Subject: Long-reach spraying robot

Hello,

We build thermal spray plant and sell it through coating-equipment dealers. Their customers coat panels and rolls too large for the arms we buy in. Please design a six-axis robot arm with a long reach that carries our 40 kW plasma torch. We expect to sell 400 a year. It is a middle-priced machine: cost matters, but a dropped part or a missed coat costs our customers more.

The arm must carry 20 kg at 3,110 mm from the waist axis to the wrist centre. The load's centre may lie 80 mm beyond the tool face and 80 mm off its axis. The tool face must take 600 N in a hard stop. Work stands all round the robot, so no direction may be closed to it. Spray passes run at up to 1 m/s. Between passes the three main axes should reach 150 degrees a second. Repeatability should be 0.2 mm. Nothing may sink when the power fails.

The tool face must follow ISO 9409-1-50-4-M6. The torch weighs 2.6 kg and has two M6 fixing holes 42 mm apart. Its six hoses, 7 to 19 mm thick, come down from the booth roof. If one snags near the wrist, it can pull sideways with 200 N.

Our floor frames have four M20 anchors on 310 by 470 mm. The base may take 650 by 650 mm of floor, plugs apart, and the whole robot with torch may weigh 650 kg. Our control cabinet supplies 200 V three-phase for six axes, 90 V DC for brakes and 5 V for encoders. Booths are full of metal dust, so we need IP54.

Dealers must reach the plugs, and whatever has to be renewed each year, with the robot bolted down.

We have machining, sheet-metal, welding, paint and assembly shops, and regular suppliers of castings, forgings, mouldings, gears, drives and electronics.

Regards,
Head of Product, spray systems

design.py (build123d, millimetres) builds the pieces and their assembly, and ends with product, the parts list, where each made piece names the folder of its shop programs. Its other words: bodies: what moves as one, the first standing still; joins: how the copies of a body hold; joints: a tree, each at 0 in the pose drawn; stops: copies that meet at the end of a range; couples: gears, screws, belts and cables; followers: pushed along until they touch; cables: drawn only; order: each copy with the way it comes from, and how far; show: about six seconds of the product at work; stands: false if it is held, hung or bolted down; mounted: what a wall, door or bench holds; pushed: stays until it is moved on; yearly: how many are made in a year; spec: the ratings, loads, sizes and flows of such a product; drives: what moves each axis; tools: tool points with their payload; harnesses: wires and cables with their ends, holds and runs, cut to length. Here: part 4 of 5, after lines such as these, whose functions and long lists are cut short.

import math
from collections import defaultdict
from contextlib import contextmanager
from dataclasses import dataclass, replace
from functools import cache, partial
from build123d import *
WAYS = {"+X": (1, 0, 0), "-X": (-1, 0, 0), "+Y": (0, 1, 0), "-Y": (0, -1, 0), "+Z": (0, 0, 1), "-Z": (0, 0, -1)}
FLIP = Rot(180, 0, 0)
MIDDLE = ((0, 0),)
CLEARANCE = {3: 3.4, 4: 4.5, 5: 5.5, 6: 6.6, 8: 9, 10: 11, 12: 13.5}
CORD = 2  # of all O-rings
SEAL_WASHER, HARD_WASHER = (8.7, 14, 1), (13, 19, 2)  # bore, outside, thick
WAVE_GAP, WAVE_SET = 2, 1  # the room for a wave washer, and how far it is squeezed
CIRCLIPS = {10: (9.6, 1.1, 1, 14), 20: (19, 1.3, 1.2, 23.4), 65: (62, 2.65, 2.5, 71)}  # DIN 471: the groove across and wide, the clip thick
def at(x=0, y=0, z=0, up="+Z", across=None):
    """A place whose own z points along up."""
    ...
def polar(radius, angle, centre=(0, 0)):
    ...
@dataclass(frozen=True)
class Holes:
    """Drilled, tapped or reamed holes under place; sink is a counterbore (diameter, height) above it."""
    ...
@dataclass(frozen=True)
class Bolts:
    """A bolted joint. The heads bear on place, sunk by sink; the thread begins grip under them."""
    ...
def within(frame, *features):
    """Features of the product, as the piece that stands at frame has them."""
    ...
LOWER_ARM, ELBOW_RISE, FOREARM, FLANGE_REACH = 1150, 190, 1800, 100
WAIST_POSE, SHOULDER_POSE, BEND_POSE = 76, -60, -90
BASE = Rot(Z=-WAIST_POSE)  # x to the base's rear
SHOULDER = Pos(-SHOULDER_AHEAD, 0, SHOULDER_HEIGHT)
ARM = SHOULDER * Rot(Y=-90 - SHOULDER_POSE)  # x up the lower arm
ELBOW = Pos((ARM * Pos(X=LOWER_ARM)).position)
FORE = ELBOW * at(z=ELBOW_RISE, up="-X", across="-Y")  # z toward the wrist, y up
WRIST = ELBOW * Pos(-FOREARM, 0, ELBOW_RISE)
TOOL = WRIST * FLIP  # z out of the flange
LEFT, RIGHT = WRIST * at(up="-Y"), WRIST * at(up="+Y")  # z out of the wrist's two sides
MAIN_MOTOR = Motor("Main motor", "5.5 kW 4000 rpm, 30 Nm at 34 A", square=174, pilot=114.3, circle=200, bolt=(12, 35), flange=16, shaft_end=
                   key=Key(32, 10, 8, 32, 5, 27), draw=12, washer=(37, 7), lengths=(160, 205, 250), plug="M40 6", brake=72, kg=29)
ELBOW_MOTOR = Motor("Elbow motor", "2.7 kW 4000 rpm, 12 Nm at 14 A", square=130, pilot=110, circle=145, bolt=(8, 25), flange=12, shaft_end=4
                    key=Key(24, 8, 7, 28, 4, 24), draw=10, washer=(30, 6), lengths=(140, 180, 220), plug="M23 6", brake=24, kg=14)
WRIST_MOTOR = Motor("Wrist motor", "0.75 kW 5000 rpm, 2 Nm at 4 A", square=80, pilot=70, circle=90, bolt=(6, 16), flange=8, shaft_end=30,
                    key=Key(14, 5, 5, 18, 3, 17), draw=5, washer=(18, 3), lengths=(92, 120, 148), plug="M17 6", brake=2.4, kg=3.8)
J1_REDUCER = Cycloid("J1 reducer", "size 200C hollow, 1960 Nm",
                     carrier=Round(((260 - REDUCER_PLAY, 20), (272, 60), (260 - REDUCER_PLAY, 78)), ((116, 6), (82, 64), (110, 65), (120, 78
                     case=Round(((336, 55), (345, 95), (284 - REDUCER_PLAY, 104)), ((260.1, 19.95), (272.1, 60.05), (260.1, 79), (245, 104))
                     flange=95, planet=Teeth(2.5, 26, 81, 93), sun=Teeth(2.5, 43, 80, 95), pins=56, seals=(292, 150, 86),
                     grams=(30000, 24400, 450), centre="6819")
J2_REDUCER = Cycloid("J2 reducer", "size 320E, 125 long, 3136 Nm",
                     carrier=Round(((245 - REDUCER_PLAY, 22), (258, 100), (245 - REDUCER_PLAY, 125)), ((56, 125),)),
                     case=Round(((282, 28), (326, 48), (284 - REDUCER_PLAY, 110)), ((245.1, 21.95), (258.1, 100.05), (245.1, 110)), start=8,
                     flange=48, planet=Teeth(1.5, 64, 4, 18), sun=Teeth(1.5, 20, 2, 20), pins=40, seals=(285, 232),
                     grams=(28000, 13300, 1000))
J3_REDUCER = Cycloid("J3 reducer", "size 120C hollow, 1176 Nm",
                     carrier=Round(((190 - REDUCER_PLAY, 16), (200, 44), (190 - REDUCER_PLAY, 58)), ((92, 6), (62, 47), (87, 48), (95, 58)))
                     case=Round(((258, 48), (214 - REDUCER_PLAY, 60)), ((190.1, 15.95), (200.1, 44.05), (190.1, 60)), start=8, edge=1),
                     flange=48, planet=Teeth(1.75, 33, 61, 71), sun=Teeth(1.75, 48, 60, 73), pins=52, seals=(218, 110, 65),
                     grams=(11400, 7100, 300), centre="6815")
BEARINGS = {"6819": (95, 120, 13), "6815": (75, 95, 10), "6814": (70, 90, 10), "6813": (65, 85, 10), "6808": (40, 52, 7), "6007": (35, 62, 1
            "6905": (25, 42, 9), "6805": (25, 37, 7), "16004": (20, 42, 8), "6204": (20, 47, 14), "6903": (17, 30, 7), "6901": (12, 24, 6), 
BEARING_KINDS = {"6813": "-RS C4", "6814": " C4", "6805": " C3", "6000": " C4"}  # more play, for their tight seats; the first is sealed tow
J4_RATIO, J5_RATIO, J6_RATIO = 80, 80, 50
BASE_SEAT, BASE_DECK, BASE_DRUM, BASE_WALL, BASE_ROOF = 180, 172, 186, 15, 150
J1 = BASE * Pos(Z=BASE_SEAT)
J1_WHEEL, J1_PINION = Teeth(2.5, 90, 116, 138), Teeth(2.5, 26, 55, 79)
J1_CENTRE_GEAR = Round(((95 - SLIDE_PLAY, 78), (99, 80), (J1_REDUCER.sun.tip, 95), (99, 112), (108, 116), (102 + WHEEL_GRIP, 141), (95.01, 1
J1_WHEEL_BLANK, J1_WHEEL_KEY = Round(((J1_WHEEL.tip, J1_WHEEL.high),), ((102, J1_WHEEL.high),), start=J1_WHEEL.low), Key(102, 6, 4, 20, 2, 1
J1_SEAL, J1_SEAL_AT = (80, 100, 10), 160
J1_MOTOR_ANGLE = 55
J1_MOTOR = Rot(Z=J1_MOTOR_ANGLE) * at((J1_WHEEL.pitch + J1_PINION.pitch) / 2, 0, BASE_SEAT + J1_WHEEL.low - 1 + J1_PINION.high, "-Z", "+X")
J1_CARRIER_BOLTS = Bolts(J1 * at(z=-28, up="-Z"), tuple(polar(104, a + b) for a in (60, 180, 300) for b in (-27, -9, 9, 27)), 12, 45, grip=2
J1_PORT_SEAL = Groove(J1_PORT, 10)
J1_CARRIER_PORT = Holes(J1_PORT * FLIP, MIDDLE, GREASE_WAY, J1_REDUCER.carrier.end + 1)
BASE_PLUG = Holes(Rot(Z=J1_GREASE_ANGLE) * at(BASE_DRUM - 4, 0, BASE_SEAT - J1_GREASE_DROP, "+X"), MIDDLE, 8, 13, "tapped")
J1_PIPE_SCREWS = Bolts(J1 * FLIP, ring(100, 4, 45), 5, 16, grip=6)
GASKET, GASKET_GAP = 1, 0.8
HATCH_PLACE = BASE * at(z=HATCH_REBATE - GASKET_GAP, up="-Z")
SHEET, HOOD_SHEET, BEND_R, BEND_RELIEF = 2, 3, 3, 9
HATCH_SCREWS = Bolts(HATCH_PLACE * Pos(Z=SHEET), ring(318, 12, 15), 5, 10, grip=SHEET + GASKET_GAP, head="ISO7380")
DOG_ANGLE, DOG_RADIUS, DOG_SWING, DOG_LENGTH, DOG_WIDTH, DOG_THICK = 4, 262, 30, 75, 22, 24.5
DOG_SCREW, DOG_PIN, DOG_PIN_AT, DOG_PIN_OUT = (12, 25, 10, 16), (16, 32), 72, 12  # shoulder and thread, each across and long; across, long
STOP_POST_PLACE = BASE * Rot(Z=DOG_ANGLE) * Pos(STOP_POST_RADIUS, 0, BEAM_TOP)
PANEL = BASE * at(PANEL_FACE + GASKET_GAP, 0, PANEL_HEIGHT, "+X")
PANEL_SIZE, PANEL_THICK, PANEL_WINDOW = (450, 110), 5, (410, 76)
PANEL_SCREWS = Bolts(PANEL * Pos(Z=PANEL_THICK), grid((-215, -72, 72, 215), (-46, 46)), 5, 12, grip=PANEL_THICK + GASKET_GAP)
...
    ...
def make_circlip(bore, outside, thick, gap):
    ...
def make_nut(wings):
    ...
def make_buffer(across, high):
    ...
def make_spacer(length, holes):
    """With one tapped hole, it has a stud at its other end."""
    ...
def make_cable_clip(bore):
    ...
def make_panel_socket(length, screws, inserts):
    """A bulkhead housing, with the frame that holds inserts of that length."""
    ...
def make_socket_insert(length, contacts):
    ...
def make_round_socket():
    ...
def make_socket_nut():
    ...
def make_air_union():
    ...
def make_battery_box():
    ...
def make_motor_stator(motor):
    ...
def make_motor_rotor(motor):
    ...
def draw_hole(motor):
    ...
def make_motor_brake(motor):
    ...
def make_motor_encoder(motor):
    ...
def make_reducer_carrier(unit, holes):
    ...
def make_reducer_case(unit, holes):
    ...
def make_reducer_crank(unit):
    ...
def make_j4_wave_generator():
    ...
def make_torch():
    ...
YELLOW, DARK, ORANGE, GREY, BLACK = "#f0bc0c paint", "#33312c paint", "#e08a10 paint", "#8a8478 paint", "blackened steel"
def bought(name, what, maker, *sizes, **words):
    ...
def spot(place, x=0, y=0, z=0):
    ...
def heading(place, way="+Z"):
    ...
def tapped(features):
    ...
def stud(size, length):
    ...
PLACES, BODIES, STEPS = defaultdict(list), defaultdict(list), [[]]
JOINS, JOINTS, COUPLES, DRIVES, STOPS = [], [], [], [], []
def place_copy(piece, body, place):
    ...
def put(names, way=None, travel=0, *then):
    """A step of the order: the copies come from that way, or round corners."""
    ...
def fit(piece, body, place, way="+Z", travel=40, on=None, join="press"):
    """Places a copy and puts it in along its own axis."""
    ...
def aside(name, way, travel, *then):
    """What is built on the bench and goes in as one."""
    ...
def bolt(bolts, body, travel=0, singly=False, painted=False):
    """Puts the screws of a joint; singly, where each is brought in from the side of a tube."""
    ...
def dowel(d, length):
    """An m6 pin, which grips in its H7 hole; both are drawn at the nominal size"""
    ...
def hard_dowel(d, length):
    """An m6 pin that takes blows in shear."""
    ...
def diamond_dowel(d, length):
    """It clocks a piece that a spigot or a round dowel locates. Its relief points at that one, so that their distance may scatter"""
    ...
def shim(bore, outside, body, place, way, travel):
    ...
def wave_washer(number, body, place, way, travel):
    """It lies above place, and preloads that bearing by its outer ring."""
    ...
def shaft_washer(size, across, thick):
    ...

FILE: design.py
def plug(places, body):
    washer = bought("Sealing washer M8", "bonded sealing washer {}x{}x{}".format(*SEAL_WASHER), make_ring, *SEAL_WASHER, material="mild steel S235", finish="zinc steel")
    for place in places:
        fit(washer, body, place, travel=20)
        fit(bought("Grease plug", "ISO4762 M8x10", make_screw, "ISO4762", 8, 10, finish=BLACK), body, place * Pos(Z=SEAL_WASHER[2]), travel=20)


def flush_plug(frame, holes, body):
    piece = bought("Flush plug", "hexagon socket screw plug M8x6 with thread sealant", make_screw, "flush", 8, 6, material="mild steel S235", finish=BLACK, threads=stud(8, 6))
    for x, y in holes.spots:
        fit(piece, body, frame * holes.place * Pos(x, y), travel=20)


def earth_stud(name, body, place):
    fit(bought("Earth lock washer", "serrated lock washer DIN 6798 M5", make_ring, 5.3, 10, 1, material="spring steel"), body, place)
    copy = fit(bought("Earth stud", "ISO4762 M5x8", make_screw, "ISO4762", 5, 8, finish="zinc steel"), body, place * Pos(Z=1))
    EARTHS[name] = {"on": copy, "by": "ring M5", "at": spot(place, z=1), "out": heading(place, "+X"), "row": heading(place)}


def fit_key(key, body, shaft, *then):
    size = f"{key.width}x{key.height}x{key.length}"
    name = place_copy(bought("Key " + size, "parallel key DIN 6885 " + size, make_key, key, material="steel C45"), body, shaft * key.place)
    put([name], heading(shaft, "+X"), key.height + 1, *then)


def bearing(number, place, outer, inner, way="+Z", travel=40):
    """Both rings of a ball bearing; outer and inner are (body, the copy that the ring is pressed to, or None where it slides in)."""
    stocked = BEARINGS[number][0] <= 20 and len(number) == 4 and number not in BEARING_KINDS
    what = f"BEARING {number}" if stocked else "ball bearing {}{} {}x{}x{}".format(number, BEARING_KINDS.get(number, ""), *BEARINGS[number])
    rings = [place_copy(bought(f"Bearing {number} {which}", what, make_bearing_ring, number, which, material="bearing steel 100Cr6"), body, place)
             for which, (body, _) in (("outer", outer), ("inner", inner))]
    JOINS.extend([name, seat, "press"] for name, (_, seat) in zip(rings, (outer, inner)) if seat)
    put(rings, heading(place, way), travel)


def o_ring(groove, body, frame=Location()):
    size = f"{groove.bore}x{CORD}"
    fit(bought("O-ring " + size, "ORING " + size, make_o_ring, groove.bore, material="rubber NBR"), body, frame * groove.place * Pos(Z=-0.4 * CORD), travel=90)


def shaped_o_ring(channel, body):
    size = f"{round(outline(channel.circles).outer_wire().length / math.pi - CORD)}x{CORD}"
    piece = bought("Shaped O-ring " + size, f"nitrile O-ring {size}, laid in a shaped groove", make_shaped_o_ring, channel.circles, material="rubber NBR", finish="black rubber")
    fit(piece, body, channel.place * Pos(Z=-channel.depth / 2), travel=20)


def lip_seal(size, body, place, seat, way="+Z", travel=90):
    name, rubber = "Lip seal {}x{}x{}".format(*size), "rubber FKM" if size in FAST_SEALS else "rubber NBR"
    fit(bought(name, "radial shaft seal DIN 3760 {}x{}x{}".format(*size), make_lip_seal, *size, material=rubber, finish="black rubber"), body, place, way, travel, on=seat)


def circlip(size, body, place, shaft, travel=10):
    root, _, thick, across = CIRCLIPS[size]
    piece = bought(f"Circlip {size}", f"circlip DIN 471 {size}x{thick}", make_circlip, root, across, thick, 1.5 * thick, material="spring steel", finish=BLACK, flexible=True)
    fit(piece, body, place, travel=travel, on=shaft, join="snap")


def hinge(name, on, place, way="+Z", moves=None, span=None):
    JOINTS.append({"name": name, "type": "hinge", "on": on, "moves": moves or name, "at": spot(place), "axis": heading(place, way), **({"range": list(span)} if span else {})})


def couple(follows, drive, ratio, between, **words):
    COUPLES.append({"follows": follows, "drive": drive, "ratio": ratio, "between": between, **words})


def meshed(place, count, mate, mate_count):
    """place, turned about its axis until its teeth mesh with those of the gear at mate."""
    to_here, to_mate = (mate.inverse() * place).position, (place.inverse() * mate).position
    same = math.copysign(1, Vector(heading(place)).dot(Vector(heading(mate))))
    turn = math.degrees(math.atan2(to_mate.Y, to_mate.X) + same * math.atan2(to_here.Y, to_here.X) * mate_count / count) + 180 / count
    return place * Rot(Z=turn)


def motor_unit(motor, axis, body, place, rotor):
    """Puts a motor with its O-ring and key, and notes its copies by part in MOTORS."""
    what = f"AC servo motor 200 V {motor.rating} with 90 V {motor.brake} Nm brake, thermal protector and absolute encoder"
    parts = {"stator": (make_motor_stator, 0.6, "black paint"), "rotor": (make_motor_rotor, 0.24, "steel"),
             "brake": (make_motor_brake, 0.14, "black paint"), "encoder": (make_motor_encoder, 0.02, "#c8201c plastic")}
    names = {}
    for part, (maker, share, finish) in parts.items():
        piece = bought(f"{motor.name} {part}", what, maker, motor, grams=round(1000 * share * motor.kg), finish=finish,
                       threads=tapped([draw_hole(motor)] * (part == "rotor")))
        names[part] = place_copy(piece, *((axis + " rotor", rotor) if part == "rotor" else (body, place)))
    put(names.values())
    o_ring(motor.groove, body, place)
    fit_key(motor.key, axis + " rotor", rotor)
    hinge(axis + " rotor", body, place)
    MOTORS[axis] = motor, place, names


def fit_pinion(motor, axis, rotor):
    """A keyed pinion, drawn against the shaft's shoulder by a washer and a bolt."""
    (across, thick), body = motor.washer, axis + " rotor"
    fit(axis + " pinion", body, rotor, travel=motor.shaft_end + 10)
    fit(shaft_washer(motor.draw, across, thick), body, rotor * Pos(Z=motor.shaft_end + 1), travel=60)
    bolt(Bolts(rotor * Pos(Z=motor.shaft_end + 1 + thick), MIDDLE, motor.draw, {12: 35, 10: 30, 5: 12}[motor.draw], thick + 1), body, 80)


def reducer_unit(unit, axis, carrier_body, case_body, place, case_place, carrier_holes, case_holes, sun):
    """Puts a cycloidal reducer, whose three crank gears mesh with the gear at sun."""
    what = f"cycloidal reducer {unit.rating}, {unit.ratio:.4g}:1, with main bearings and seal"
    carrier_holes, case_holes = within(place, *carrier_holes), within(case_place, *case_holes)
    carrier = bought(unit.name + " carrier", what, make_reducer_carrier, unit, carrier_holes, grams=unit.grams[0], finish=BLACK, threads=tapped(carrier_holes))
    case = bought(unit.name + " case", what, make_reducer_case, unit, case_holes, grams=unit.grams[1], finish=BLACK, threads=tapped(case_holes))
    crank = bought(unit.name + " crank", what, make_reducer_crank, unit, grams=unit.grams[2], finish="steel")
    names = [place_copy(carrier, carrier_body, place), place_copy(case, case_body, case_place)]
    for k, (x, y) in enumerate(unit.cranks, 1):
        names.append(place_copy(crank, f"{axis} crank {k}", meshed(place * Pos(x, y), unit.planet.count, sun, unit.sun.count)))
        hinge(f"{axis} crank {k}", carrier_body, place * Pos(x, y, unit.planet.low))
        couple(f"{axis} crank {k}", axis, unit.pins, [names[-1], names[1 if unit.centre else 0]], unit=True)
    if unit.centre:
        seat = place * Pos(Z=unit.carrier.end - BEARINGS[unit.centre][2])
        names += [place_copy(bought(f"{unit.name} {which} ring", what, make_bearing_ring, unit.centre, which, material="bearing steel 100Cr6"), body, seat)
                  for which, body in (("outer", carrier_body), ("inner", axis + " centre gear"))]
        JOINS.append([names[-2], names[0], "press"])
    put(names)
    o_ring(unit.grooves[0], case_body, case_place)
    for groove in unit.grooves[1:]:
        o_ring(groove, carrier_body, place)


def strain_wave(axis, what, kg, parts):
    """Puts a strain-wave unit; parts are (name, share of the mass, body, place, form, features)."""
    return [place_copy(bought(f"{axis} {part}", what, *((turned, form, cuts) if form else (make_j4_wave_generator,)), grams=round(1000 * share * kg),
                              finish="steel" if axis == "J4" else BLACK, threads=tapped(cuts)), body, place) for part, share, body, place, form, cuts in parts]


def cable_clip(name, bore, body, place, rise=0):
    if rise:
        top = [Holes(at(z=rise), MIDDLE, 6, 12, "tapped")]
        fit(bought(f"Hexagon spacer {rise}", f"hexagon spacer M6x{rise}", make_spacer, rise, top, material="mild steel S235", finish="zinc steel",
                   threads=stud(6, 7) + tapped(top)), body, place, travel=150)
        place = place * Pos(Z=rise)
    clip = fit(bought(f"Cable clip {bore}", f"rubber-lined cable clip DIN 3016 {bore} mm", make_cable_clip, bore, material="mild steel S235", finish="zinc steel"), body, place, travel=100)
    bolt(Bolts(place * Pos(Z=SHEET), MIDDLE, 6, 10, SHEET), body, 110)
    HOLDS[name] = {"by": clip, "at": spot(place, CLIP_ARM, 0, bore / 2 + SHEET), "along": heading(place, "+Y")}


def buffer(size, body, place):
    fit(bought(f"Buffer {size[0]}", "rubber buffer {}x{} with M8 stud".format(*size), make_buffer, *size, finish="black rubber", grams=size[0], threads=stud(8, 10)), body, place, travel=20)


def roller(body, place, cheek, wings):
    """A roller that its cross bolt clamps between two cheeks, and that the hoses slide under; place is the middle of one of its ends."""
    fit("Hose roller", body, place, "+Y", 60)
    bolt(Bolts(place * at(z=-cheek, up="-Z"), MIDDLE, 8, 90 if wings else 80, 0), body)
    nut = bought("Wing nut M8", "DIN315 M8", make_nut, True, finish=BLACK) if wings else bought("Lock nut M8", "ISO7040 M8", make_nut, False)
    fit(nut, body, place * Pos(Z=YOKE_GAP + cheek), travel=30)


MOTORS, HOLDS, EARTHS = {}, {}, {}
UP = list(WAYS["+Z"])

# ---------------------------------------------------------------- waist
fit("Base", "base", BASE)
flush_plug(BASE, BASE_PLUG, "base")
o_ring(J1_PORT_SEAL, "base")
hinge("J1", "base", J1, moves="turret", span=(-180 - WAIST_POSE, 180 - WAIST_POSE))
with aside("J1 reducer", UP, 40):
    reducer_unit(J1_REDUCER, "J1", "base", "turret", J1, Pos(Z=BASE_SEAT), [J1_CARRIER_BOLTS.threads, J1_PIPE_SCREWS.threads, J1_CARRIER_PORT], [TURRET_BOLTS.threads], J1)
    fit("J1 cable pipe", "base", J1, "-Z", 190)
    bolt(J1_PIPE_SCREWS, "base")
bolt(J1_CARRIER_BOLTS, "base", 200)
cable_clip("base", TRUNK, "base", BASE_CLIP, 70)
for name, place in zip(("base earth", "bond"), BASE_EARTHS):
    earth_stud(name, "base", place)
fit("Stop post", "base", STOP_POST_PLACE, travel=130, on="Base-1")
with aside("J1 centre gear", UP, 130):
    fit("J1 centre gear", "J1 centre gear", J1)
    fit_key(J1_WHEEL_KEY, "J1 centre gear", J1)
    fit("J1 wheel", "J1 centre gear", J1, on="J1 centre gear-1")
    bearing("6819", J1 * Pos(Z=J1_CENTRE_GEAR.end - BEARINGS["6819"][2]), ("turret", None), ("J1 centre gear", "J1 centre gear-1"))
wave_washer("6819", "turret", J1 * Pos(Z=J1_CENTRE_GEAR.end), "+Z", 40)
hinge("J1 centre gear", "turret", J1 * Pos(Z=J1_CENTRE_GEAR.end))
couple("J1 centre gear", "J1 crank 1", -J1_REDUCER.ratio / J1_REDUCER.pins, ["J1 centre gear-1", "J1 reducer crank-1"])
with aside("turret", UP, 110):
    fit("Turret", "turret", Location())
    lip_seal(J1_SEAL, "turret", J1 * Pos(Z=J1_SEAL_AT), "Turret-1", "-Z")
    for way, pin in zip((-1, 1), DOG_PINS):
        pin = fit(hard_dowel(*DOG_PIN), "turret", DOG * Pos(*pin, DOG_PIN_OUT - DOG_PIN[1]), on="Turret-1")
        STOPS.append({"joint": "stop dog", "at": way * DOG_SWING, "between": ["Stop dog-1", pin]})
    fit("Stop dog", "stop dog", DOG * Pos(Z=DOG_SCREW[1] - DOG_THICK))
    fit(bought("Shoulder screw", "shoulder screw ISO 7379 {}x{} M{}".format(*DOG_SCREW), make_shoulder_screw, *DOG_SCREW, material="alloy steel 42CrMo4", finish=BLACK,
               threads=stud(*DOG_SCREW[2:])), "turret", DOG, travel=50)
hinge("stop dog", "turret", DOG, span=(-DOG_SWING, DOG_SWING))
bolt(TURRET_BOLTS, "turret")
put([place_copy("Pipe bush", "base", J1)], UP, 46, [*polar(260, -30), 0])
JOINS.append(["Pipe bush-1", "J1 cable pipe-1", "snap"])
plug(TURRET_PLUGS, "turret")
buffer(BUFFER_SIZE, "turret", BUFFER)
fit("Buffer post", "turret", REAR_STOP, on="Turret-1")

buffer(BUFFER_SIZE, "turret", REAR_STOP * Pos(Z=BUFFER_POST.end))
with aside("J1 motor", UP, 100):
    rotor = meshed(J1_MOTOR, J1_PINION.count, J1, J1_WHEEL.count)
    motor_unit(MAIN_MOTOR, "J1", "turret", J1_MOTOR, rotor)
    fit_pinion(MAIN_MOTOR, "J1", rotor)
bolt(MAIN_MOTOR.bolts(J1_MOTOR), "turret")
cable_clip("turret", BUNDLE, "turret", TURRET_CLIPS[0], 60)
cable_clip("deck", BUNDLE, "turret", TURRET_CLIPS[1], 30)
couple("J1 rotor", "J1 centre gear", J1_WHEEL.count / J1_PINION.count, ["J1 pinion-1", "J1 wheel-1"])

# ---------------------------------------------------------------- shoulder
hinge("J2", "turret", SHOULDER, "-Y", "lower arm", [end - SHOULDER_POSE for end in SHOULDER_RANGE])
with aside("J2 reducer", heading(J2, "-Z"), 100):
    reducer_unit(J2_REDUCER, "J2", "lower arm", "turret", J2, J2, [J2_CARRIER_BOLTS.threads, J2_DOWEL_HOLES[1]], [J2_CASE_BOLTS.clear], J2_MOTOR)
bolt(J2_CASE_BOLTS, "turret")
with aside("J2 motor", heading(J2), 180):
    motor_unit(MAIN_MOTOR, "J2", "turret", J2_MOTOR, J2_MOTOR)
    fit("J2 input gear", "J2 rotor", J2_MOTOR, travel=70)
    bolt(Bolts(J2_MOTOR * Pos(Z=J2_INPUT_GEAR.end), MIDDLE, MAIN_MOTOR.draw, 120, J2_INPUT_GEAR.end - MAIN_MOTOR.shaft_end), "J2 rotor")
bolt(MAIN_MOTOR.bolts(J2_MOTOR), "turret")
couple("J2 rotor", "J2 crank 1", J2_REDUCER.ratio / J2_REDUCER.pins, ["J2 input gear-1", "J2 reducer crank-1"])
fit("Shoulder hood", "turret", SHOULDER_HOOD, travel=280)
bolt(HOOD_SCREWS, "turret")
with aside("lower arm", heading(J2, "-Z"), 60):
    fit("Lower arm", "lower arm", ARM)
    for drain in ARM_DRAIN_PLUGS:
        flush_plug(ARM, drain, "lower arm")
    fit(diamond_dowel(12, 24), "lower arm", J2_DOWEL * Pos(Z=-12), on="Lower arm-1")
    for channel in J2_CARRIER_SEALS:
        shaped_o_ring(channel, "lower arm")
SEAT_WASHER = bought("Hardened washer M12", "hardened washer {}x{}x{}, 45 HRC".format(*HARD_WASHER), make_ring, *HARD_WASHER, material="spring steel", finish=BLACK)
put([place_copy(SEAT_WASHER, "lower arm", J2_CARRIER_BOLTS.place * Pos(x, y)) for x, y in J2_CARRIER_BOLTS.spots], heading(J2, "-Z"), 110)
bolt(replace(J2_CARRIER_BOLTS, place=J2_CARRIER_BOLTS.place * Pos(Z=HARD_WASHER[2])), "lower arm", 110)
cable_clip("arm", BUNDLE, "lower arm", ARM_CLIP, 60)
earth_stud("arm earth", "lower arm", ARM_EARTH)
with aside("upper clip", heading(UPPER_CLIP), 20, [230 * v for v in heading(ARM, "+X")], [120 * v for v in heading(UPPER_CLIP)]):
    ends = [Holes(place, MIDDLE, 6, 12, "tapped") for place in (FLIP, at(z=UPPER_CLIP_RISE))]
    fit(bought("Coupling spacer", f"hexagon spacer M6x{UPPER_CLIP_RISE}, female at both ends", make_spacer, UPPER_CLIP_RISE, ends, material="mild steel S235", finish="zinc steel",
               threads=tapped(ends)), "lower arm", UPPER_CLIP)
    cable_clip("beam", BUNDLE, "lower arm", UPPER_CLIP * Pos(Z=UPPER_CLIP_RISE))
bolt(UPPER_CLIP_SCREW, "lower arm")
with aside("cable guard", heading(GUARD), 40):
    fit("Cable guard", "turret", GUARD)
    fit("Guard liner", "turret", LINER_PLACE, travel=115, on="Cable guard-1", join="snap")
    felt = SLEEVE_END - GUARD_SEAM - GUARD_NECK - 0.05  # it rubs on the arm's sleeve, and is drawn squeezed and just clear of it
    fit(bought("Felt ring", "oiled wool felt ring 71x92x4", make_ring, LINER_BARB[0] - 0.05, 92, felt, finish="grey plastic", grams=3),
        "turret", LINER_PLACE * Pos(Z=-GUARD_NECK - felt), "-Z", on="Guard liner-1")
bolt(GUARD_BOLTS, "turret", 100)
cable_clip("guard", BUNDLE, "turret", GUARD_CLIP * Pos(Z=7))

# ---------------------------------------------------------------- elbow
hinge("J3", "lower arm", ELBOW, "+Y", "forearm", ELBOW_RANGE)
fit(diamond_dowel(6, 14), "lower arm", J3 * Pos(*J3_DOWEL.spots[0], -7), on="Lower arm-1")
o_ring(J3_PORT_SEAL, "lower arm")
with aside("elbow", heading(J3), 60):
    fit("Elbow casing", "forearm", ELBOW)
    wave_washer("6815", "forearm", J3 * Pos(Z=J3_CENTRE_GEAR.end), "-Z", 90)
    with aside("J3 centre gear", heading(J3, "-Z"), 90):
        fit("J3 centre gear", "J3 centre gear", J3)
        fit_key(J3_WHEEL_KEY, "J3 centre gear", J3)
        fit("J3 wheel", "J3 centre gear", J3, on="J3 centre gear-1")
        bearing("6815", J3 * Pos(Z=J3_CENTRE_GEAR.end - BEARINGS["6815"][2]), ("forearm", None), ("J3 centre gear", "J3 centre gear-1"))
    with aside("J3 reducer", heading(J3, "-Z"), 100):
        reducer_unit(J3_REDUCER, "J3", "lower arm", "forearm", J3, J3_CASE, [J3_CARRIER_BOLTS.threads, J3_PIPE_SCREWS.threads, J3_CARRIER_DOWEL, J3_CARRIER_PORT], [J3_CASE_BOLTS.clear], J3)
        fit("J3 cable pipe", "lower arm", J3, "-Z", 150)
        bolt(J3_PIPE_SCREWS, "lower arm")
    bolt(J3_CASE_BOLTS, "forearm")
    lip_seal(J3_SEAL, "forearm", J3 * Pos(Z=J3_SEAL_AT), "Elbow casing-1")
    for place in (J3 * FLIP, J3 * Pos(Z=J3_PIPE.end)):
        fit("Elbow bush", "lower arm", place, on="J3 cable pipe-1", join="snap")
    plug([CASING_PLUG], "forearm")
    cable_clip("casing", BUNDLE, "forearm", CASING_CLIP, 80)
    with aside("J3 motor", heading(J3), 80):
        rotor = meshed(J3_MOTOR, J3_PINION.count, J3, J3_WHEEL.count)
        motor_unit(ELBOW_MOTOR, "J3", "forearm", J3_MOTOR, rotor)
        fit_pinion(ELBOW_MOTOR, "J3", rotor)
    bolt(ELBOW_MOTOR.bolts(J3_MOTOR), "forearm")
    for x, y in STOP_DOWELS:
        fit(hard_dowel(*STOP_DOWEL), "forearm", STOP_BLOCK * Pos(x, y, -STOP_DOWEL[1] / 2), on="Elbow casing-1")
    with aside("elbow stop", heading(STOP_BLOCK), 60):
        fit("Stop block", "forearm", STOP_BLOCK)
        for place in STOP_ENDS:
            buffer(STOP_BUFFER, "forearm", STOP_BLOCK * place)
    bolt(STOP_BOLTS, "forearm")
bolt(J3_CARRIER_BOLTS, "lower arm", 130)
plug(ARM_PLUGS, "lower arm")
hinge("J3 centre gear", "forearm", J3 * Pos(Z=J3_CENTRE_GEAR.end))
couple("J3 centre gear", "J3 crank 1", -J3_REDUCER.ratio / J3_REDUCER.pins, ["J3 centre gear-1", "J3 reducer crank-1"])
couple("J3 rotor", "J3 centre gear", J3_WHEEL.count / J3_PINION.count, ["J3 pinion-1", "J3 wheel-1"])
DOWEL_LINE = Vector(GEARBOX_DOWELS[0]) - Vector(GEARBOX_DOWELS[1])
for kind, (x, y) in zip((dowel, diamond_dowel), GEARBOX_DOWELS):
    fit(kind(8, 18), "forearm", FORE * Plane((x, y, GEAR_FACE - 9), DOWEL_LINE, WAYS["+Z"]).location, on="Elbow casing-1")
shaped_o_ring(GEARBOX_SEAL, "forearm")
wave_washer("6903", "forearm", FORE * Pos(Z=WHEELS["J6"].start - WAVE_GAP), "+Z", 40)


# ---------------------------------------------------------------- forearm and wrist
def wind_in(place, hand):
    """What was put last turns a little as its spiral teeth go into mesh."""
    STEPS[-1][-1].update({"lead": 300 * hand, "at": spot(place)})


def cross_shaft(name, shaft):
    """A mitre shaft in its sleeve, on two bearings."""
    place = SLEEVE_PLACES[name]
    fit("Sleeve shim", "wrist", place * Pos(Z=CHEEK))
    with aside(name, heading(place), 60):
        copy = fit("Mitre shaft", name, shaft)
        bearing("6901", place * Pos(Z=SLEEVE.start), ("wrist", None), (name, copy), travel=60)
        fit("Bearing sleeve", "wrist", place, travel=60)
        bearing("6901", place * Pos(Z=SLEEVE.end - BEARINGS["6901"][2]), ("wrist", None), (name, copy))
    wind_in(place, SHAFT_HAND)
    bolt(SLEEVE_SCREWS[name], "wrist")
    hinge(name, "wrist", place * Pos(Z=CHEEK))
    return copy


def side_train(axis, first, last):
    """Spur gears from the bend axis back to a cross shaft; first and last are (body, place, shaft)."""
    train, place, count = [], first[1], SPUR.count
    for body, shaft_place, shaft in (first, last):
        fit_key(SPUR_KEY, body, shaft_place, [30 * v for v in heading(shaft_place)])
        train.append((body, fit("Spur gear", body, shaft_place, travel=20)))
        circlip(10, body, shaft_place * Pos(Z=SPUR.high), shaft)
    for name in (axis + " idler 1", axis + " idler 2"):
        place, count = meshed(IDLER_PLACES[name], IDLER_TEETH[axis].count, place, count), IDLER_TEETH[axis].count
        pin = fit("Idler pin", "wrist", IDLER_PLACES[name], on="Wrist housing-1")
        with aside(name, heading(place), 20):
            train.insert(-1, (name, fit(axis + " idler gear", name, place)))
            bearing("6000", place * Pos(Z=SPUR.low), train[-2], ("wrist", pin), "-Z")
        circlip(10, "wrist", place * Pos(Z=SPUR.high), pin)
        hinge(name, "wrist", place * Pos(Z=SPUR.low))
    step = SPUR.count / IDLER_TEETH[axis].count
    for (drive, driver), (follows, follower), ratio in zip(train, train[1:], (step, 1, 1 / step)):
        couple(follows, drive, -ratio, [follower, driver])


def supports(axis, body, tube):
    """Each bush is pushed in until its waist shows in the screws' holes; bush and jacket are drawn as one"""
    form, (size, length) = SUPPORTS[axis], SUPPORT_SCREWS[axis]
    bore, outside, waist = int(form.inside[0][0]), int(form.outside[0][0]), form.outside[1][0]
    piece = bought(f"Shaft support {bore}", f"drive shaft bush {bore}x{outside}, oil-filled sintered bronze in a waisted rubber jacket with lead-in", turned, form,
                   material="rubber NBR", finish="black rubber", grams=outside)
    grub = bought(f"Set screw M{size}x{length}", f"ISO4026 M{size}x{length}", make_screw, "flush", size, length, finish=BLACK)
    for z in SUPPORT_PLACES[axis][::-1]:
        fit(piece, body, FORE * Pos(Z=z), "-Z", z, on=tube)
        for way, up in ((1, "+X"), (-1, "-X")):
            fit(grub, body, FORE * at(way * (waist / 2 + SUPPORT_PLAY + length), 0, z, up), travel=20)


def wheel_seal(axis, body, seat):
    size, z = WHEEL_SEALS[axis]
    lip_seal(size, body, FORE * Pos(Z=z), seat, "-Z", 130)


def mitre_gear(axis, body, place, shaft=None):
    """A keyed mitre gear; on a long shaft it is also pressed, on the bench, with the shaft gripped just behind the seat."""
    fit_key(MITRE_KEYS[axis], body, place)
    name = fit(axis + " mitre gear", body, place, "-Z", on=shaft)
    if axis == "J6":
        fit(shaft_washer(END_SCREW.size, *END_WASHER), body, place * at(z=MITRE_FRONT, up="-Z"))
        bolt(replace(END_SCREW, place=place * END_SCREW.place), body)
    return name


AHEAD, BEHIND = heading(FORE), heading(FORE, "-Z")
# The ranges are the bare robot's; with the torch on, the controller also blocks the zones where the hose guide meets the wrist, which are still to be mapped
hinge("J4", "forearm", FORE * Pos(Z=TIP), moves="wrist", span=(-200, 200))
hinge("J5", "wrist", RIGHT, moves="hand", span=(-140 - BEND_POSE, 140 - BEND_POSE))
hinge("J6", "hand", TOOL * Pos(Z=FLANGE.start), moves="flange", span=(-450, 450))
with aside("gear housing", AHEAD, 90):
    wheel_seal("J4", "forearm", fit("Gear housing", "forearm", FORE))
    with aside("J4 wheel", BEHIND, 190):
        wheel = fit("J4 wheel", "J4 shaft", FORE)
        bearing("6007", FORE * Pos(Z=WHEEL_SEAT - BEARINGS["6007"][2]), ("forearm", None), ("J4 shaft", wheel), travel=90)
        wheel_seal("J5", "J4 shaft", wheel)
        for number, (_, shoulder) in (("6805", WHEELS["J4"].inside[2]), ("6905", WHEELS["J4"].inside[0])):
            bearing(number, FORE * Pos(Z=shoulder - BEARINGS[number][2]), ("J4 shaft", wheel), ("J5 shaft", None), "-Z", 50)
    fit_key(J4_KEY, "J4 shaft", FORE, [90 * v for v in AHEAD])
    with aside("J5 wheel", BEHIND, 110):
        wheel = fit("J5 wheel", "J5 shaft", SHAFT_PLACES["J5"])
        wheel_seal("J6", "J5 shaft", wheel)
        bearing("6903", FORE * Pos(Z=WHEELS["J5"].start), ("J5 shaft", wheel), ("J6 shaft", None), "-Z")
    with aside("J6 wheel", BEHIND, 60):
        wheel = fit("J6 wheel", "J6 shaft", SHAFT_PLACES["J6"])
        fit(bought("Sealing cap", "rubber-covered sealing cap 12x4", turned, SEALING_CAP, material="rubber NBR", finish="black rubber"),
            "J6 shaft", FORE * Pos(Z=WHEELS["J6"].start + 1), "-Z", on=wheel)
        bearing("6903", FORE * Pos(Z=WHEELS["J6"].start), ("forearm", None), ("J6 shaft", wheel), "-Z")
    plug([FORE * place for place in GEARBOX_PLUGS], "forearm")
bolt(GEARBOX_BOLTS, "forearm")
put(strain_wave("J4", f"hollow strain wave reducer size 25, {J4_RATIO}:1, 82 Nm, with crossed-roller bearing and seals", 2.4,
                (("circular spline", 0.24, "forearm", FORE, J4_CASE, within(FORE, J4_CASE_BOLTS.clear)),
                 ("flexspline", 0.52, "wrist", FORE, J4_OUTPUT, within(FORE, HUB_BOLTS.threads)),
                 ("wave generator", 0.24, "J4 shaft", FORE, None, []))), AHEAD, 100)
bolt(J4_CASE_BOLTS, "forearm")
o_ring(COLLAR_SEAL, "forearm", FORE)
with aside("roll shaft", AHEAD, 40):
    supports("J5", "wrist", fit("Roll shaft", "wrist", FORE))
    fit("Roll hub", "wrist", FORE, "-Z")
    bolt(ROOT_SCREWS, "wrist")
bolt(HUB_BOLTS, "wrist")
with aside("forearm tube", AHEAD, ROLL_END - COLLAR + 20):
    tube = fit("Forearm", "forearm", FORE)
    plug([FORE * ROLL_PLUG], "forearm")
bolt(COLLAR_BOLTS, "forearm", 60, singly=True)
bolt(COLLAR_SCREWS, "forearm")
with aside("wrist tube", AHEAD, TIP - SPINDLE.start + 20):
    spindle = fit("Roll spindle", "wrist", FORE)
    o_ring(SPINDLE_SEAL, "wrist", FORE)
    fit("Wrist tube", "wrist", FORE)
    bolt(ROLL_BOLTS, "wrist")
    lip_seal(ROLL_SEAL, "forearm", FORE * Pos(Z=TIP - TIP_SKIRT[1] - ROLL_SEAL[2]), tube, "-Z", 170)
    bearing("6814", FORE * Pos(Z=FRONT_BEARING), ("forearm", tube), ("wrist", spindle), "-Z", 150)
    fit("Bearing spacer", "forearm", FORE, "-Z", 140)
    wave_washer("6813", "forearm", FORE * Pos(Z=REAR_BEARING + ROLL_WIDTH), "-Z", 40)
    bearing("6813", FORE * Pos(Z=REAR_BEARING), ("forearm", tube), ("wrist", spindle), "-Z")
    circlip(65, "wrist", FORE * at(z=REAR_BEARING, up="-Z"), spindle)
bolt(SPINDLE_SCREWS, "wrist", WRIST_TUBE.end - ROLL_END + 30)

with aside("wrist", AHEAD, WRIST_TUBE_END):
    fit("Wrist housing", "wrist", WRIST)
    for groove in (BACK_SEAL, RETAINER_SEAL, TRUNNION_SEAL):
        o_ring(groove, "wrist")
    place = SHAFT_PLACES["J6"] * MITRE_PLACES["J6"]
    with aside("J6 shaft", BEHIND, 150):
        wheel = mitre_gear("J6", "J6 shaft", place, fit("J6 shaft", "J6 shaft", SHAFT_PLACES["J6"]))
        shim(20, 26, "J6 shaft", place * Pos(Z=J6_BEARING - SHIM), "+Z", FOREARM)
        bearing("16004", place * Pos(Z=J6_BEARING), ("wrist", None), ("J6 shaft", wheel), travel=FOREARM)
        circlip(20, "J6 shaft", place * Pos(Z=J6_CLIP), wheel, FOREARM)
    hinge("J6 shaft", "wrist", place * Pos(Z=J6_BEARING))
    fit(bought("Circlip 42", "circlip DIN 472 42x1.75", make_circlip, 37, THRUST_GROOVE.d, 1.75, 8, material="spring steel", finish=BLACK, flexible=True),
        "wrist", THRUST_GROOVE.place * Pos(Z=-THRUST_GROOVE.width + 0.05), travel=FOREARM, on="Wrist housing-1", join="snap")
    place = SHAFT_PLACES["J5"] * MITRE_PLACES["J5"]
    with aside("J5 shaft", BEHIND, FOREARM):
        shaft = fit("J5 shaft", "J5 shaft", SHAFT_PLACES["J5"])
        supports("J6", "J5 shaft", shaft)
        circlip(20, "J5 shaft", place * Pos(Z=J5_CLIP), shaft, FOREARM)
        bearing("6204", place * Pos(Z=J5_BEARING), ("wrist", None), ("J5 shaft", shaft), "-Z", 50)
        shim(20, 26, "J5 shaft", place * Pos(Z=J5_MITRE.end), "-Z", 40)
        lip_seal(ROD_SEAL, "J5 shaft", place * Pos(Z=MITRE_FRONT + 0.5), mitre_gear("J5", "J5 shaft", place, shaft), "-Z")
    hinge("J5 shaft", "wrist", place * Pos(Z=J5_BEARING))
    with aside("bearing retainer", BEHIND, FOREARM):
        lip_seal(TUBE_SEAL, "wrist", RETAINER_PLACE * Pos(Z=RETAINER.inside[0][1]), fit("Bearing retainer", "wrist", RETAINER_PLACE), "-Z")
    bolt(RETAINER_SCREWS, "wrist")
    with aside("hand", AHEAD, 120):
        fit("Tilting housing", "hand", WRIST)
        lip = LEFT * Pos(Z=TILT_WIDE - TRUNNION_LIP[2])
        bearing("6808", lip * Pos(Z=-BEARINGS["6808"][2]), ("hand", "Tilting housing-1"), ("wrist", None))
        lip_seal(TRUNNION_LIP, "hand", lip, "Tilting housing-1")
        for holes in TILT_PLUGS:
            flush_plug(WRIST, holes, "hand")
    with aside("J5 reducer", heading(RIGHT), 50):
        put(strain_wave("J5", f"strain wave reducer size 20, {J5_RATIO}:1, 44 Nm, with crossed-roller bearing and seal", 1,
                        (("circular spline", 0.45, "wrist", RIGHT, J5_CASE, [J5_SEALS[0], *within(RIGHT, J5_CASE_BOLTS.clear)]),
                         ("flexspline", 0.4, "hand", RIGHT, J5_OUTPUT, [J5_SEALS[1], *within(RIGHT, J5_OUTPUT_BOLTS.threads)]),
                         ("wave generator", 0.15, "J5 input", RIGHT, J5_WAVE, [SPUR_KEY.slot]))))
        for groove, body in zip(J5_SEALS, ("wrist", "hand")):
            o_ring(groove, body, RIGHT)
    bolt(J5_CASE_BOLTS, "wrist")
    bolt(J5_OUTPUT_BOLTS, "hand", 110)
    hinge("J5 input", "wrist", RIGHT * Pos(Z=CHEEK))
    crosses = {name: (name, place, cross_shaft(name, place)) for name, place in SLEEVE_PLACES.items()}
    with aside("J6 reducer", heading(TOOL), 50):
        put(strain_wave("J6", f"strain wave reducer size 17, {J6_RATIO}:1, 21 Nm, with crossed-roller bearing and seal", 0.8,
                        (("circular spline", 0.5, "hand", TOOL, J6_CASE, [J6_SEAL, *within(TOOL, J6_CASE_BOLTS.clear)]),
                         ("flexspline", 0.38, "flange", TOOL, J6_OUTPUT, [OUTPUT_PIN, *within(TOOL, FLANGE_BOLTS.threads)]),
                         ("wave generator", 0.12, "J6 input", J6_INPUT, J6_WAVE, [MITRE_KEYS["J6"].slot, END_SCREW.threads]))))
        o_ring(J6_SEAL, "hand", TOOL)
        shim(10, 14, "J6 input", J6_INPUT * Pos(Z=J6_MITRE_END), "-Z", 40)
        mitre_gear("J6", "J6 input", J6_INPUT)
    wind_in(TOOL, GEAR_HAND)
    bolt(J6_CASE_BOLTS, "hand")
    hinge("J6 input", "hand", TOOL * Pos(Z=TILT_FACE))
    side_train("J5", ("J5 input", RIGHT, "J5 wave generator-1"), crosses["J5 cross"])
    side_train("J6", crosses["J6 trunnion"], crosses["J6 cross"])
    for which, place, screws in (("Left", LEFT, LEFT_COVER_SCREWS), ("Right", RIGHT, RIGHT_COVER_SCREWS)):
        fit(which + " wrist gasket", "wrist", place * Pos(Z=CHEEK + (GASKET_GAP - GASKET) / 2))
        fit(which + " wrist cover", "wrist", place)
        bolt(screws, "wrist", painted=True)
        flush_plug(place, COVER_PLUGS[which.lower()], "wrist")
    plug([WRIST * place for place in WRIST_PLUGS], "wrist")
    with aside("tool flange", heading(TOOL), 40):
        fit("Tool flange", "flange", TOOL)
        fit(diamond_dowel(6, 14), "flange", TOOL * FLANGE_PIN.place * Pos(Z=-7), on="Tool flange-1")
    bolt(FLANGE_BOLTS, "flange", 40)
bolt(WRIST_BOLTS, "wrist", singly=True)
for axis, place in WRIST_MOTORS.items():
    rotor = meshed(place, PINION_TEETH[axis].count, SHAFT_PLACES[axis], WHEEL_TEETH[axis].count)
    with aside(axis + " motor", BEHIND, 100):
        motor_unit(WRIST_MOTOR, axis, "forearm", place, rotor)
        fit_pinion(WRIST_MOTOR, axis, rotor)
    bolt(WRIST_MOTOR.bolts(place), "forearm")
hinge("J4 shaft", "forearm", FORE * Pos(Z=WHEELS["J4"].end), "-Z")
couple("J4 shaft", "J4", J4_RATIO, ["J4 wave generator-1", "J4 flexspline-1"], unit=True)
couple("J5 input", "J5", -J5_RATIO, ["J5 wave generator-1", "J5 flexspline-1"], unit=True)
couple("J6 input", "J6", -J6_RATIO, ["J6 wave generator-1", "J6 flexspline-1"], unit=True)
couple("J6 trunnion", "J6 input", -1, ["Mitre shaft-3", "J6 mitre gear-2"])
couple("J5 shaft", "J5 cross", -1, ["J5 mitre gear-1", "Mitre shaft-1"])
couple("J6 shaft", "J6 cross", -1, ["J6 mitre gear-1", "Mitre shaft-2"])
for axis in WRIST_MOTORS:
    couple(axis + " rotor", axis + " shaft", WHEEL_TEETH[axis].count / PINION_TEETH[axis].count, [axis + " pinion-1", axis + " wheel-1"])

# ---------------------------------------------------------------- panel and covers
ROUND_SOCKET = bought("Tool signal socket", "M12 8-pin panel socket with seal and cap, M16x1.5", make_round_socket, finish="#e8e0c0 plastic", grams=25, threads=stud(SOCKET_THREAD, SOCKET_BACK))
AIR_UNION = bought("Air union", "push-in bulkhead union for 6 mm tube with seal, M16x1.5", make_air_union, material="brass C360", finish="nickel", threads=stud(SOCKET_THREAD, SOCKET_BACK))
SOCKET_NUT = bought("Socket nut", "gland lock nut M16x1.5", make_socket_nut, material="brass C360", finish="nickel", threads=tapped([Holes(at(z=5), MIDDLE, SOCKET_THREAD, 5, "tapped")]))
OUTSIDE = PANEL * Pos(Z=PANEL_THICK)
BATTERY_THREADS = within(OUTSIDE * BATTERY, BATTERY_SCREWS.threads)
fit("Panel gasket", "base", PANEL * Pos(Z=-(GASKET + GASKET_GAP) / 2))
with aside("connector panel", heading(PANEL), 60):
    fit("Connector panel", "base", PANEL)
    for name, size, place, length, screws in (("Power", "24B", POWER_SOCKET, POWER_SOCKET_LENGTH, POWER_SCREWS), ("Signal", "6B", SIGNAL_SOCKET, SIGNAL_SOCKET_LENGTH, SIGNAL_SCREWS)):
        inserts = {insert: row[1:] for insert, row in INSERTS.items() if row[0] == name}
        what = f"heavy-duty {name.lower()} inlet size {size}, 250 V, with flange gasket, leading earth, " + " and ".join(f"{kind} of {amps} A" for *_, amps, _, kind in inserts.values())
        housing = bought(name + " socket", what, make_panel_socket, length, screws, sum(row[1] for row in inserts.values()), finish=DARK, grams=2 * length)
        put([place_copy(housing, "base", OUTSIDE * place),
             *(place_copy(bought(insert + " insert", what, make_socket_insert, long, contacts, finish="grey plastic", grams=round(2 * long)), "base", OUTSIDE * place * Pos(x, 0, -INSERT_BACK))
               for insert, (x, long, contacts, *_) in inserts.items())], heading(PANEL), 30)
        bolt(screws, "base", 40)
    for piece, inlet in ((ROUND_SOCKET, TOOL_INLET), (AIR_UNION, AIR_INLET)):
        fit(piece, "base", OUTSIDE * Pos(*inlet))
        fit(SOCKET_NUT, "base", PANEL * at(*inlet, up="-Z"))
    for x, y in BOARD_HOLES:
        fit(bought("Standoff", f"STANDOFF M3x{STANDOFF}", make_ring, 3, 4.2, STANDOFF), "base", BOARD * Pos(x, y, -STANDOFF), "-Z", 20, on="Connector panel-1")
    fit(bought("Battery box", "battery box with lid, gasket, brass inserts and four 1.5 V C cells, 6 V", make_battery_box, finish="black plastic", grams=380, threads=tapped(BATTERY_THREADS)), "base", OUTSIDE * BATTERY)
    bolt(BATTERY_SCREWS, "base")
    fit("Encoder board", "base", BOARD)
    bolt(BOARD_SCREWS, "base")
    earth_stud("earth", "base", PANEL * at(*EARTH_STUD, up="-Z"))
bolt(PANEL_SCREWS, "base")
fit("Bottom gasket", "base", HATCH_PLACE * Pos(Z=-(GASKET + GASKET_GAP) / 2))
fit("Bottom plate", "base", HATCH_PLACE)
bolt(HATCH_SCREWS, "base")
put([place_copy("Waist grommet", "turret", at(z=(sum(GROMMET_SEAT[1:]) - GROMMET_SIZE[1]) / 2))], UP, 22, [*polar(260, -12), 0])
JOINS.append(["Waist grommet-1", "Turret-1", "snap"])
for body, place, seat in (("turret", GUARD * SPOUT * FLIP, "Cable guard-1"), ("lower arm", J3 * Pos(Z=J3_PIPE.end), "Elbow bush-2")):
    fit("Cable grommet", body, place * Pos(Z=-GROMMET_SIZE[1] / 2), on=seat, join="snap")
fit(ROUND_SOCKET, "forearm", TOOL_OUTLET)
fit(AIR_UNION, "forearm", AIR_OUTLET)
bolt(SPARE_PORT, "forearm")
fit(bought("Roof spacer", f"spacer sleeve 6.6x12x{ROOF_SPACER}", make_ring, CLEARANCE[6], 12, ROOF_SPACER, material="mild steel S235", finish="zinc steel"), "forearm", ROOF_SCREW.threads.place)
# The guard's lid has no gasket: it goes on with a bead of silicone
for piece, place in (("Arm gasket", ARM_COVER_PLACE), ("Elbow gasket", BOSS_COVER_PLACE)):
    fit(piece, "lower arm", place * Pos(Z=-(GASKET + GASKET_GAP) / 2))
for piece, body, place, screws, travel in (("Guard lid", "turret", GUARD, LID_SCREWS, 40), ("Arm cover", "lower arm", ARM_COVER_PLACE, ARM_COVER_SCREWS, 40),
                                           ("Elbow cover", "lower arm", BOSS_COVER_PLACE, BOSS_COVER_SCREWS, 40), ("Outlet plate", "forearm", OUTLET_PLATE, OUTLET_SCREWS, 40),
                                           ("Wrist motor hood", "forearm", WRIST_HOOD, WRIST_HOOD_SCREWS, 230)):
    fit(piece, body, place, travel=travel)
    bolt(screws, body)
bolt(ROOF_SCREW, "forearm")
bolt(BOSS_SCREWS, "lower arm")
fit(bought("Blind grommet", f"blind grommet {BOSS_PLUG_D} mm", spun, [(0, -2), (18, -2), (18, 0), (BOSS_PLUG_D, 0), (BOSS_PLUG_D, SHEET), (22, SHEET), (20, 4), (0, 4)],
           material="rubber NBR", finish="black rubber"), "lower arm", BOSS_COVER_PLACE * Pos(*BOSS_PLUG), travel=10, on="Elbow cover-1", join="snap")

# ---------------------------------------------------------------- torch, guide and posts
with aside("torch", heading(TOOL), 30):
    fit("Tool adapter", "flange", TOOL)
    fit(diamond_dowel(6, 14), "flange", TOOL * at(*FLANGE_DOWEL[0], FLANGE_REACH + 7, "-Z"), on="Tool adapter-1")
bolt(ADAPTER_BOLTS, "flange")
fit("Tool column", "flange", WRIST, "-Z")
bolt(COLUMN_BOLTS, "flange")
fit("Torch arm", "flange", WRIST, "-X")
bolt(TORCH_ARM_BOLTS, "flange")
bolt(TORCH_ARM_SCREWS, "flange")
fit("Heat shield", "flange", SHIELD_PLACE, travel=60)
bolt(SHIELD_SCREWS, "flange", 50)
fit(bought("Plasma torch", "plasma spray torch 40 kW", make_torch, finish="#9a9a70 paint", grams=2600), "flange", TORCH, "-X")
bolt(TORCH_BOLTS, "flange", 18, singly=True)
fit("Guide stem", "flange", STEM, "-Z")
bolt(STEM_BOLTS, "flange")
fit("Guide block", "flange", GUIDE, "-Y")
bolt(GUIDE_BOLTS, "flange")
for place, screws in zip(BAR_PLACES, BAR_SCREWS):
    fit("Guide bar", "flange", place)
    bolt(screws, "flange")
roller("flange", GUIDE * at(0, YOKE_GAP / 2, GUIDE_BOLT, "-Y"), GUIDE_BAR[1], True)
for place, bolts in zip(POST_PLACES, POST_BOLTS):
    fit("Hose post", "forearm", place)
    fit("Hose yoke", "forearm", place * Pos(Z=POST_HEIGHT))
    bolt(bolts, "forearm", 220)
    roller("forearm", place * at(-YOKE_GAP / 2, 0, POST_HEIGHT + YOKE_BOLT, "+X"), YOKE_THICK, False)

# Rated and peak torque are the reducer's, which each motor exceeds through its ratio. They hold up to the speed at which the motor gives its power,
# at J2 87 degrees a second; the top speed is for short moves. J6 turns with J4 as well as with J5
for axis, rated, peak, speed, past in (("J1", 1960, 4900, 175, None), ("J2", 3136, 7840, 175, None), ("J3", 1176, 2940, 180, None),
                                       ("J4", 82, 178, 350, None), ("J5", 44, 96, 360, "J4"), ("J6", 21, 44, 600, "J5")):
    DRIVES.append({"joint": axis, "by": [MOTORS[axis][2][part] for part in ("stator", "rotor")], "rated": rated, "peak": peak, "speed": speed, "brake": True,
                   **({"with": past} if past else {})})


# ================================================================ wiring

# The amplifiers, the brake outputs and the stop button are in the controller's cabinet; the stop opens its contactors and drops all brakes.
#   200 V three-phase, one amplifier an axis: power socket, wires U V W to each motor; at the rated torques J1 22 A, J2 32 A, J3 13.5 A, J4 to J6 4 A,
#     and 2.5 times that for some tenths of a second. The main motors' 0.88 Nm/A reach the top speeds on 200 V
#   90 V DC, brake outputs, 0.4 A each: power socket, wires BK+ and BK- to each motor
#   earth: power socket to a stud on the panel, to one in the base, and to each motor's frame; from a second stud in the base to the lower arm
#   5 V DC, 1 A: signal socket, encoder board (fuse F1), two twisted pairs of fine wires to each encoder, and a screened pair for its serial line SD+ SD-
#   screens: each drain wire has a pin at both ends; the board joins them, and its six standoffs bond them to the panel
#   6 V DC, 1 mA: battery box, encoder board (fuse F2, diode D3), wire VBAT to each encoder
#   24 V DC, 0.5 A, and six tool signals: from the panel's tool socket to the one on the elbow
#   air, 5 bar: from the panel's union to the one on the elbow
# Along the axes of J1 and J3 the harness twists up to 590 degrees a metre, so it is made of loose fine-stranded wires and thin pairs, which bear 620 and more.
# From the base's clip on, every run lies in a closed sleeve of silicone-coated glass cloth. The panel comes 150 mm off the base on its leads

COLOURS = ("red", "black", "orange", "blue", "white", "brown", "yellow", "grey")
PLUG_EXITS = {"J1": (heading(Rot(Z=J1_MOTOR_ANGLE) * Rot(X=-30), "+Y"),) * 2, "J2": ([-0.5, -0.87, 0], [-0.3, -0.95, 0]),
              "J3": (heading(J3_MOTOR * Rot(X=45), "-Z"),) * 2, "J4": ([1, 0, 0], [0.6, 0.8, 0])}
BRAKE_AMPS, BRAKE_WIRE = 0.4, 0.5
FEEDS = {"J1": (22, 6), "J2": (32, 10), "J3": (13.5, 2.5), "J4": (4, 0.75), "J5": (4, 0.75), "J6": (4, 0.75)}  # amps, mm2


def plug_end(on, by, place, **more):
    return {"on": on, "by": by, "at": spot(place), "out": heading(place), **more}

def insert_end(name):
    socket, *_, amps, mm2, _ = INSERTS[name]
    pins = math.prod(INSERTS[name][3])
    return plug_end(socket + " socket-1", f"heavy-duty {pins}", PLACES[name + " insert"][0] * FLIP, drawn=name + " insert-1", amps=amps, mm2=mm2)


def board_end(reference):
    return {"board": "Encoder board-1", "ref": reference, "keyed": "marker sleeve and branch length"}


def breakout(place):
    return {"at": spot(place), "along": heading(place)}


def signal_wires(start, end, nets, amps):
    return [[net, f"{start}.{pin}", f"{end}.{pin}", "0.25 mm2 PTFE flex " + colour, amps] for pin, (net, colour) in enumerate(zip(nets, COLOURS), 1)]


def screened_pair(start, end, nets, first):
    """A serial line and its screen, on three pins from first."""
    return {"kind": "3x0.14 screened torsion cable, one twisted pair and drain wire", "d": 3.2, "from": start, "to": end,
            "cores": [[nets[pin - 1], str(pin), str(pin), colour, 0.05] for pin, colour in enumerate(COLOURS[4:7], first)]}


ENDS = {"power": insert_end("Power"), "brake": insert_end("Brake"), **EARTHS,
        **{name: plug_end("Power socket-1", "ferrule", OUTSIDE * POWER_SOCKET * at(way * (3 * MODULE + 6), up="-Z")) for name, way in (("frame 1", 1), ("frame 2", -1))},
        "tool in": plug_end("Tool signal socket-1", "M12 8", OUTSIDE * at(*TOOL_INLET, -SOCKET_BACK, "-Z")),
        "tool out": plug_end("Tool signal socket-2", "M12 8", TOOL_OUTLET * at(z=-SOCKET_BACK, up="-Z")),
        "air in": plug_end("Air union-1", "fitting", OUTSIDE * at(*AIR_INLET, -SOCKET_BACK, "-Z")),
        "air out": plug_end("Air union-2", "fitting", AIR_OUTLET * at(z=-SOCKET_BACK, up="-Z"))}
CABLES = [{"kind": "PU hose 6x4", "d": 6, "from": "air in", "to": "air out"}]
WIRES = [["PE", start + ".1", end + ".1", f"{mm2} mm2 PTFE flex green-yellow", 0] for start, end, mm2 in (("frame 1", "base earth", 10), ("frame 2", "earth", 2.5), ("bond", "arm earth", 2.5))]
WIRES += signal_wires("tool in", "tool out", ("+24V", "0V", "RI1", "RI2", "RI3", "RO1", "RO2", "RO3"), 0.5)
FREE_PINS = {name.lower(): [f"{name.lower()}.{pin + 1}" for pin in range(math.prod(row[3]))] for name, row in INSERTS.items()}
for k, (axis, (motor, place, names)) in enumerate(MOTORS.items()):
    for which, (end, part, by) in enumerate((("power", "stator", motor.plug), ("encoder", "encoder", "M12 8"))):
        angled = {"exit": PLUG_EXITS[axis][which]} if axis in PLUG_EXITS else {}
        ENDS[f"{axis} {end}"] = plug_end(names[part], by, place * motor.socket(which), keyed="marker sleeve and branch length", **angled)
    ENDS[axis + " board"] = board_end(axis)
    amps, mm2 = FEEDS[axis]
    cores = (("U", "red", amps, mm2), ("V", "white", amps, mm2), ("W", "black", amps, mm2), ("PE", "green-yellow", 0, mm2),
             ("BK+", "brown", BRAKE_AMPS, BRAKE_WIRE), ("BK-", "blue", BRAKE_AMPS, BRAKE_WIRE))
    WIRES += [[net if net == "PE" else f"{axis} {net}", FREE_PINS["power" if size > 1 else "brake"].pop(0), f"{axis} power.{pin}", f"{size} mm2 PTFE flex {colour}", load]
              for pin, (net, colour, load, size) in enumerate(cores, 1)]
    WIRES += signal_wires(axis + " board", axis + " encoder", ENCODER_NETS[axis][:4], 0.15)
    CABLES.append(screened_pair(axis + " board", axis + " encoder", ENCODER_NETS[axis], 5))

HOLDS["board"] = breakout(BASE * at(195, 95, 66, "+X") * Rot(X=50))
HOLDS["fork"] = breakout(Pos(*HOLDS["base"]["at"]) * BASE * at(-30, up="-X"))
PANEL_RUNS = [["power", 370, spot(BASE, 225, -165, 55), spot(BASE, 178, -110, 50), "base"], ["brake", 380, spot(BASE, 230, -195, 95), spot(BASE, 180, -130, 100), "base"],
              ["tool in", 370, spot(BASE, 228, -232, 115), spot(BASE, 176, -130, 125), "base"], ["board", 240, spot(BASE, 140, 110, 50), spot(BASE, 165, 0, 50), "base"], ["base", 30, "fork"]]
LOOSE_RUNS = [["air in", 390, spot(BASE, 228, -150, 30), spot(BASE, 235, -30, 32), spot(BASE, 185, 10, 35), "base"],
              ["frame 1", 380, spot(BASE, 235, -200, 125), spot(BASE, 190, -130, 140), "base earth"],
              ["frame 2", 60, "earth"], ["bond", 125, "base"], ["arm", 120, "arm earth"], *([axis + " board", 140, "board"] for axis in MOTORS),
              ["casing", 440, spot(ELBOW, -70, 160, 10), spot(ELBOW, -122, 50, -3), spot(ELBOW, -124, -10, -3), "air out"]]
SLEEVED_RUNS = [*(["fork", length, spot(BASE, -30, -85, low), spot(BASE, -85, -10, low + 12), spot(BASE, -25, 20, low + 60), spot(J1, *hole), spot(J1, *hole, 120),
                   [*hole, sum(GROMMET_SEAT[1:]) / 2], *bend, clip]
                  for clip, length, low, bend in (("turret", 800, 55, [[-42, 78, 425]]), ("deck", 720, 30, [])) for hole in [polar(GROMMET_CIRCLE / 2, GROMMET_HOLES[clip])]),
                ["deck", 250, spot(GUARD * SPOUT), "guard"], ["guard", 476, spot(GUARD, 0, 0, -70), spot(ARM, 90, -135), "arm"], ["arm", 655, "beam"],
                ["beam", 570, spot(ARM, LOWER_ARM - 90, -208), spot(J3), spot(J3, z=120), "casing"],
                ["turret", 405, [-60, 250, 400], "J1 power"], ["turret", 410, [-60, 250, 450], "J1 encoder"], ["turret", 170, "J2 power"], ["turret", 215, "J2 encoder"],
                ["casing", 450, spot(ELBOW, 0, 210, 70), "J3 power"], ["casing", 320, spot(ELBOW, 0, 240, 70), "J3 encoder"],
                ["casing", 445, spot(ELBOW, 10, 180, 90), spot(ELBOW, 70, 70, 170), "J4 power"], ["casing", 380, spot(ELBOW, 10, 170, 90), spot(ELBOW, 80, 70, 180), "J4 encoder"],
                ["casing", 305, spot(ELBOW, -30, 220, 130), "J5 power"], ["casing", 320, spot(ELBOW, 10, 205, 130), "J5 encoder"],
                ["casing", 235, spot(ELBOW, -25, 205, 85), "J6 power"], ["casing", 225, spot(ELBOW, 5, 185, 85), "J6 encoder"],
                ["casing", 312, spot(ELBOW, -48, 160, 24), spot(ELBOW, -72, 60, 24), "tool out"]]
RUNS = [*({"via": run, "cover": "ties"} for run in PANEL_RUNS), *LOOSE_RUNS, *({"via": run, "cover": "sleeve"} for run in SLEEVED_RUNS)]
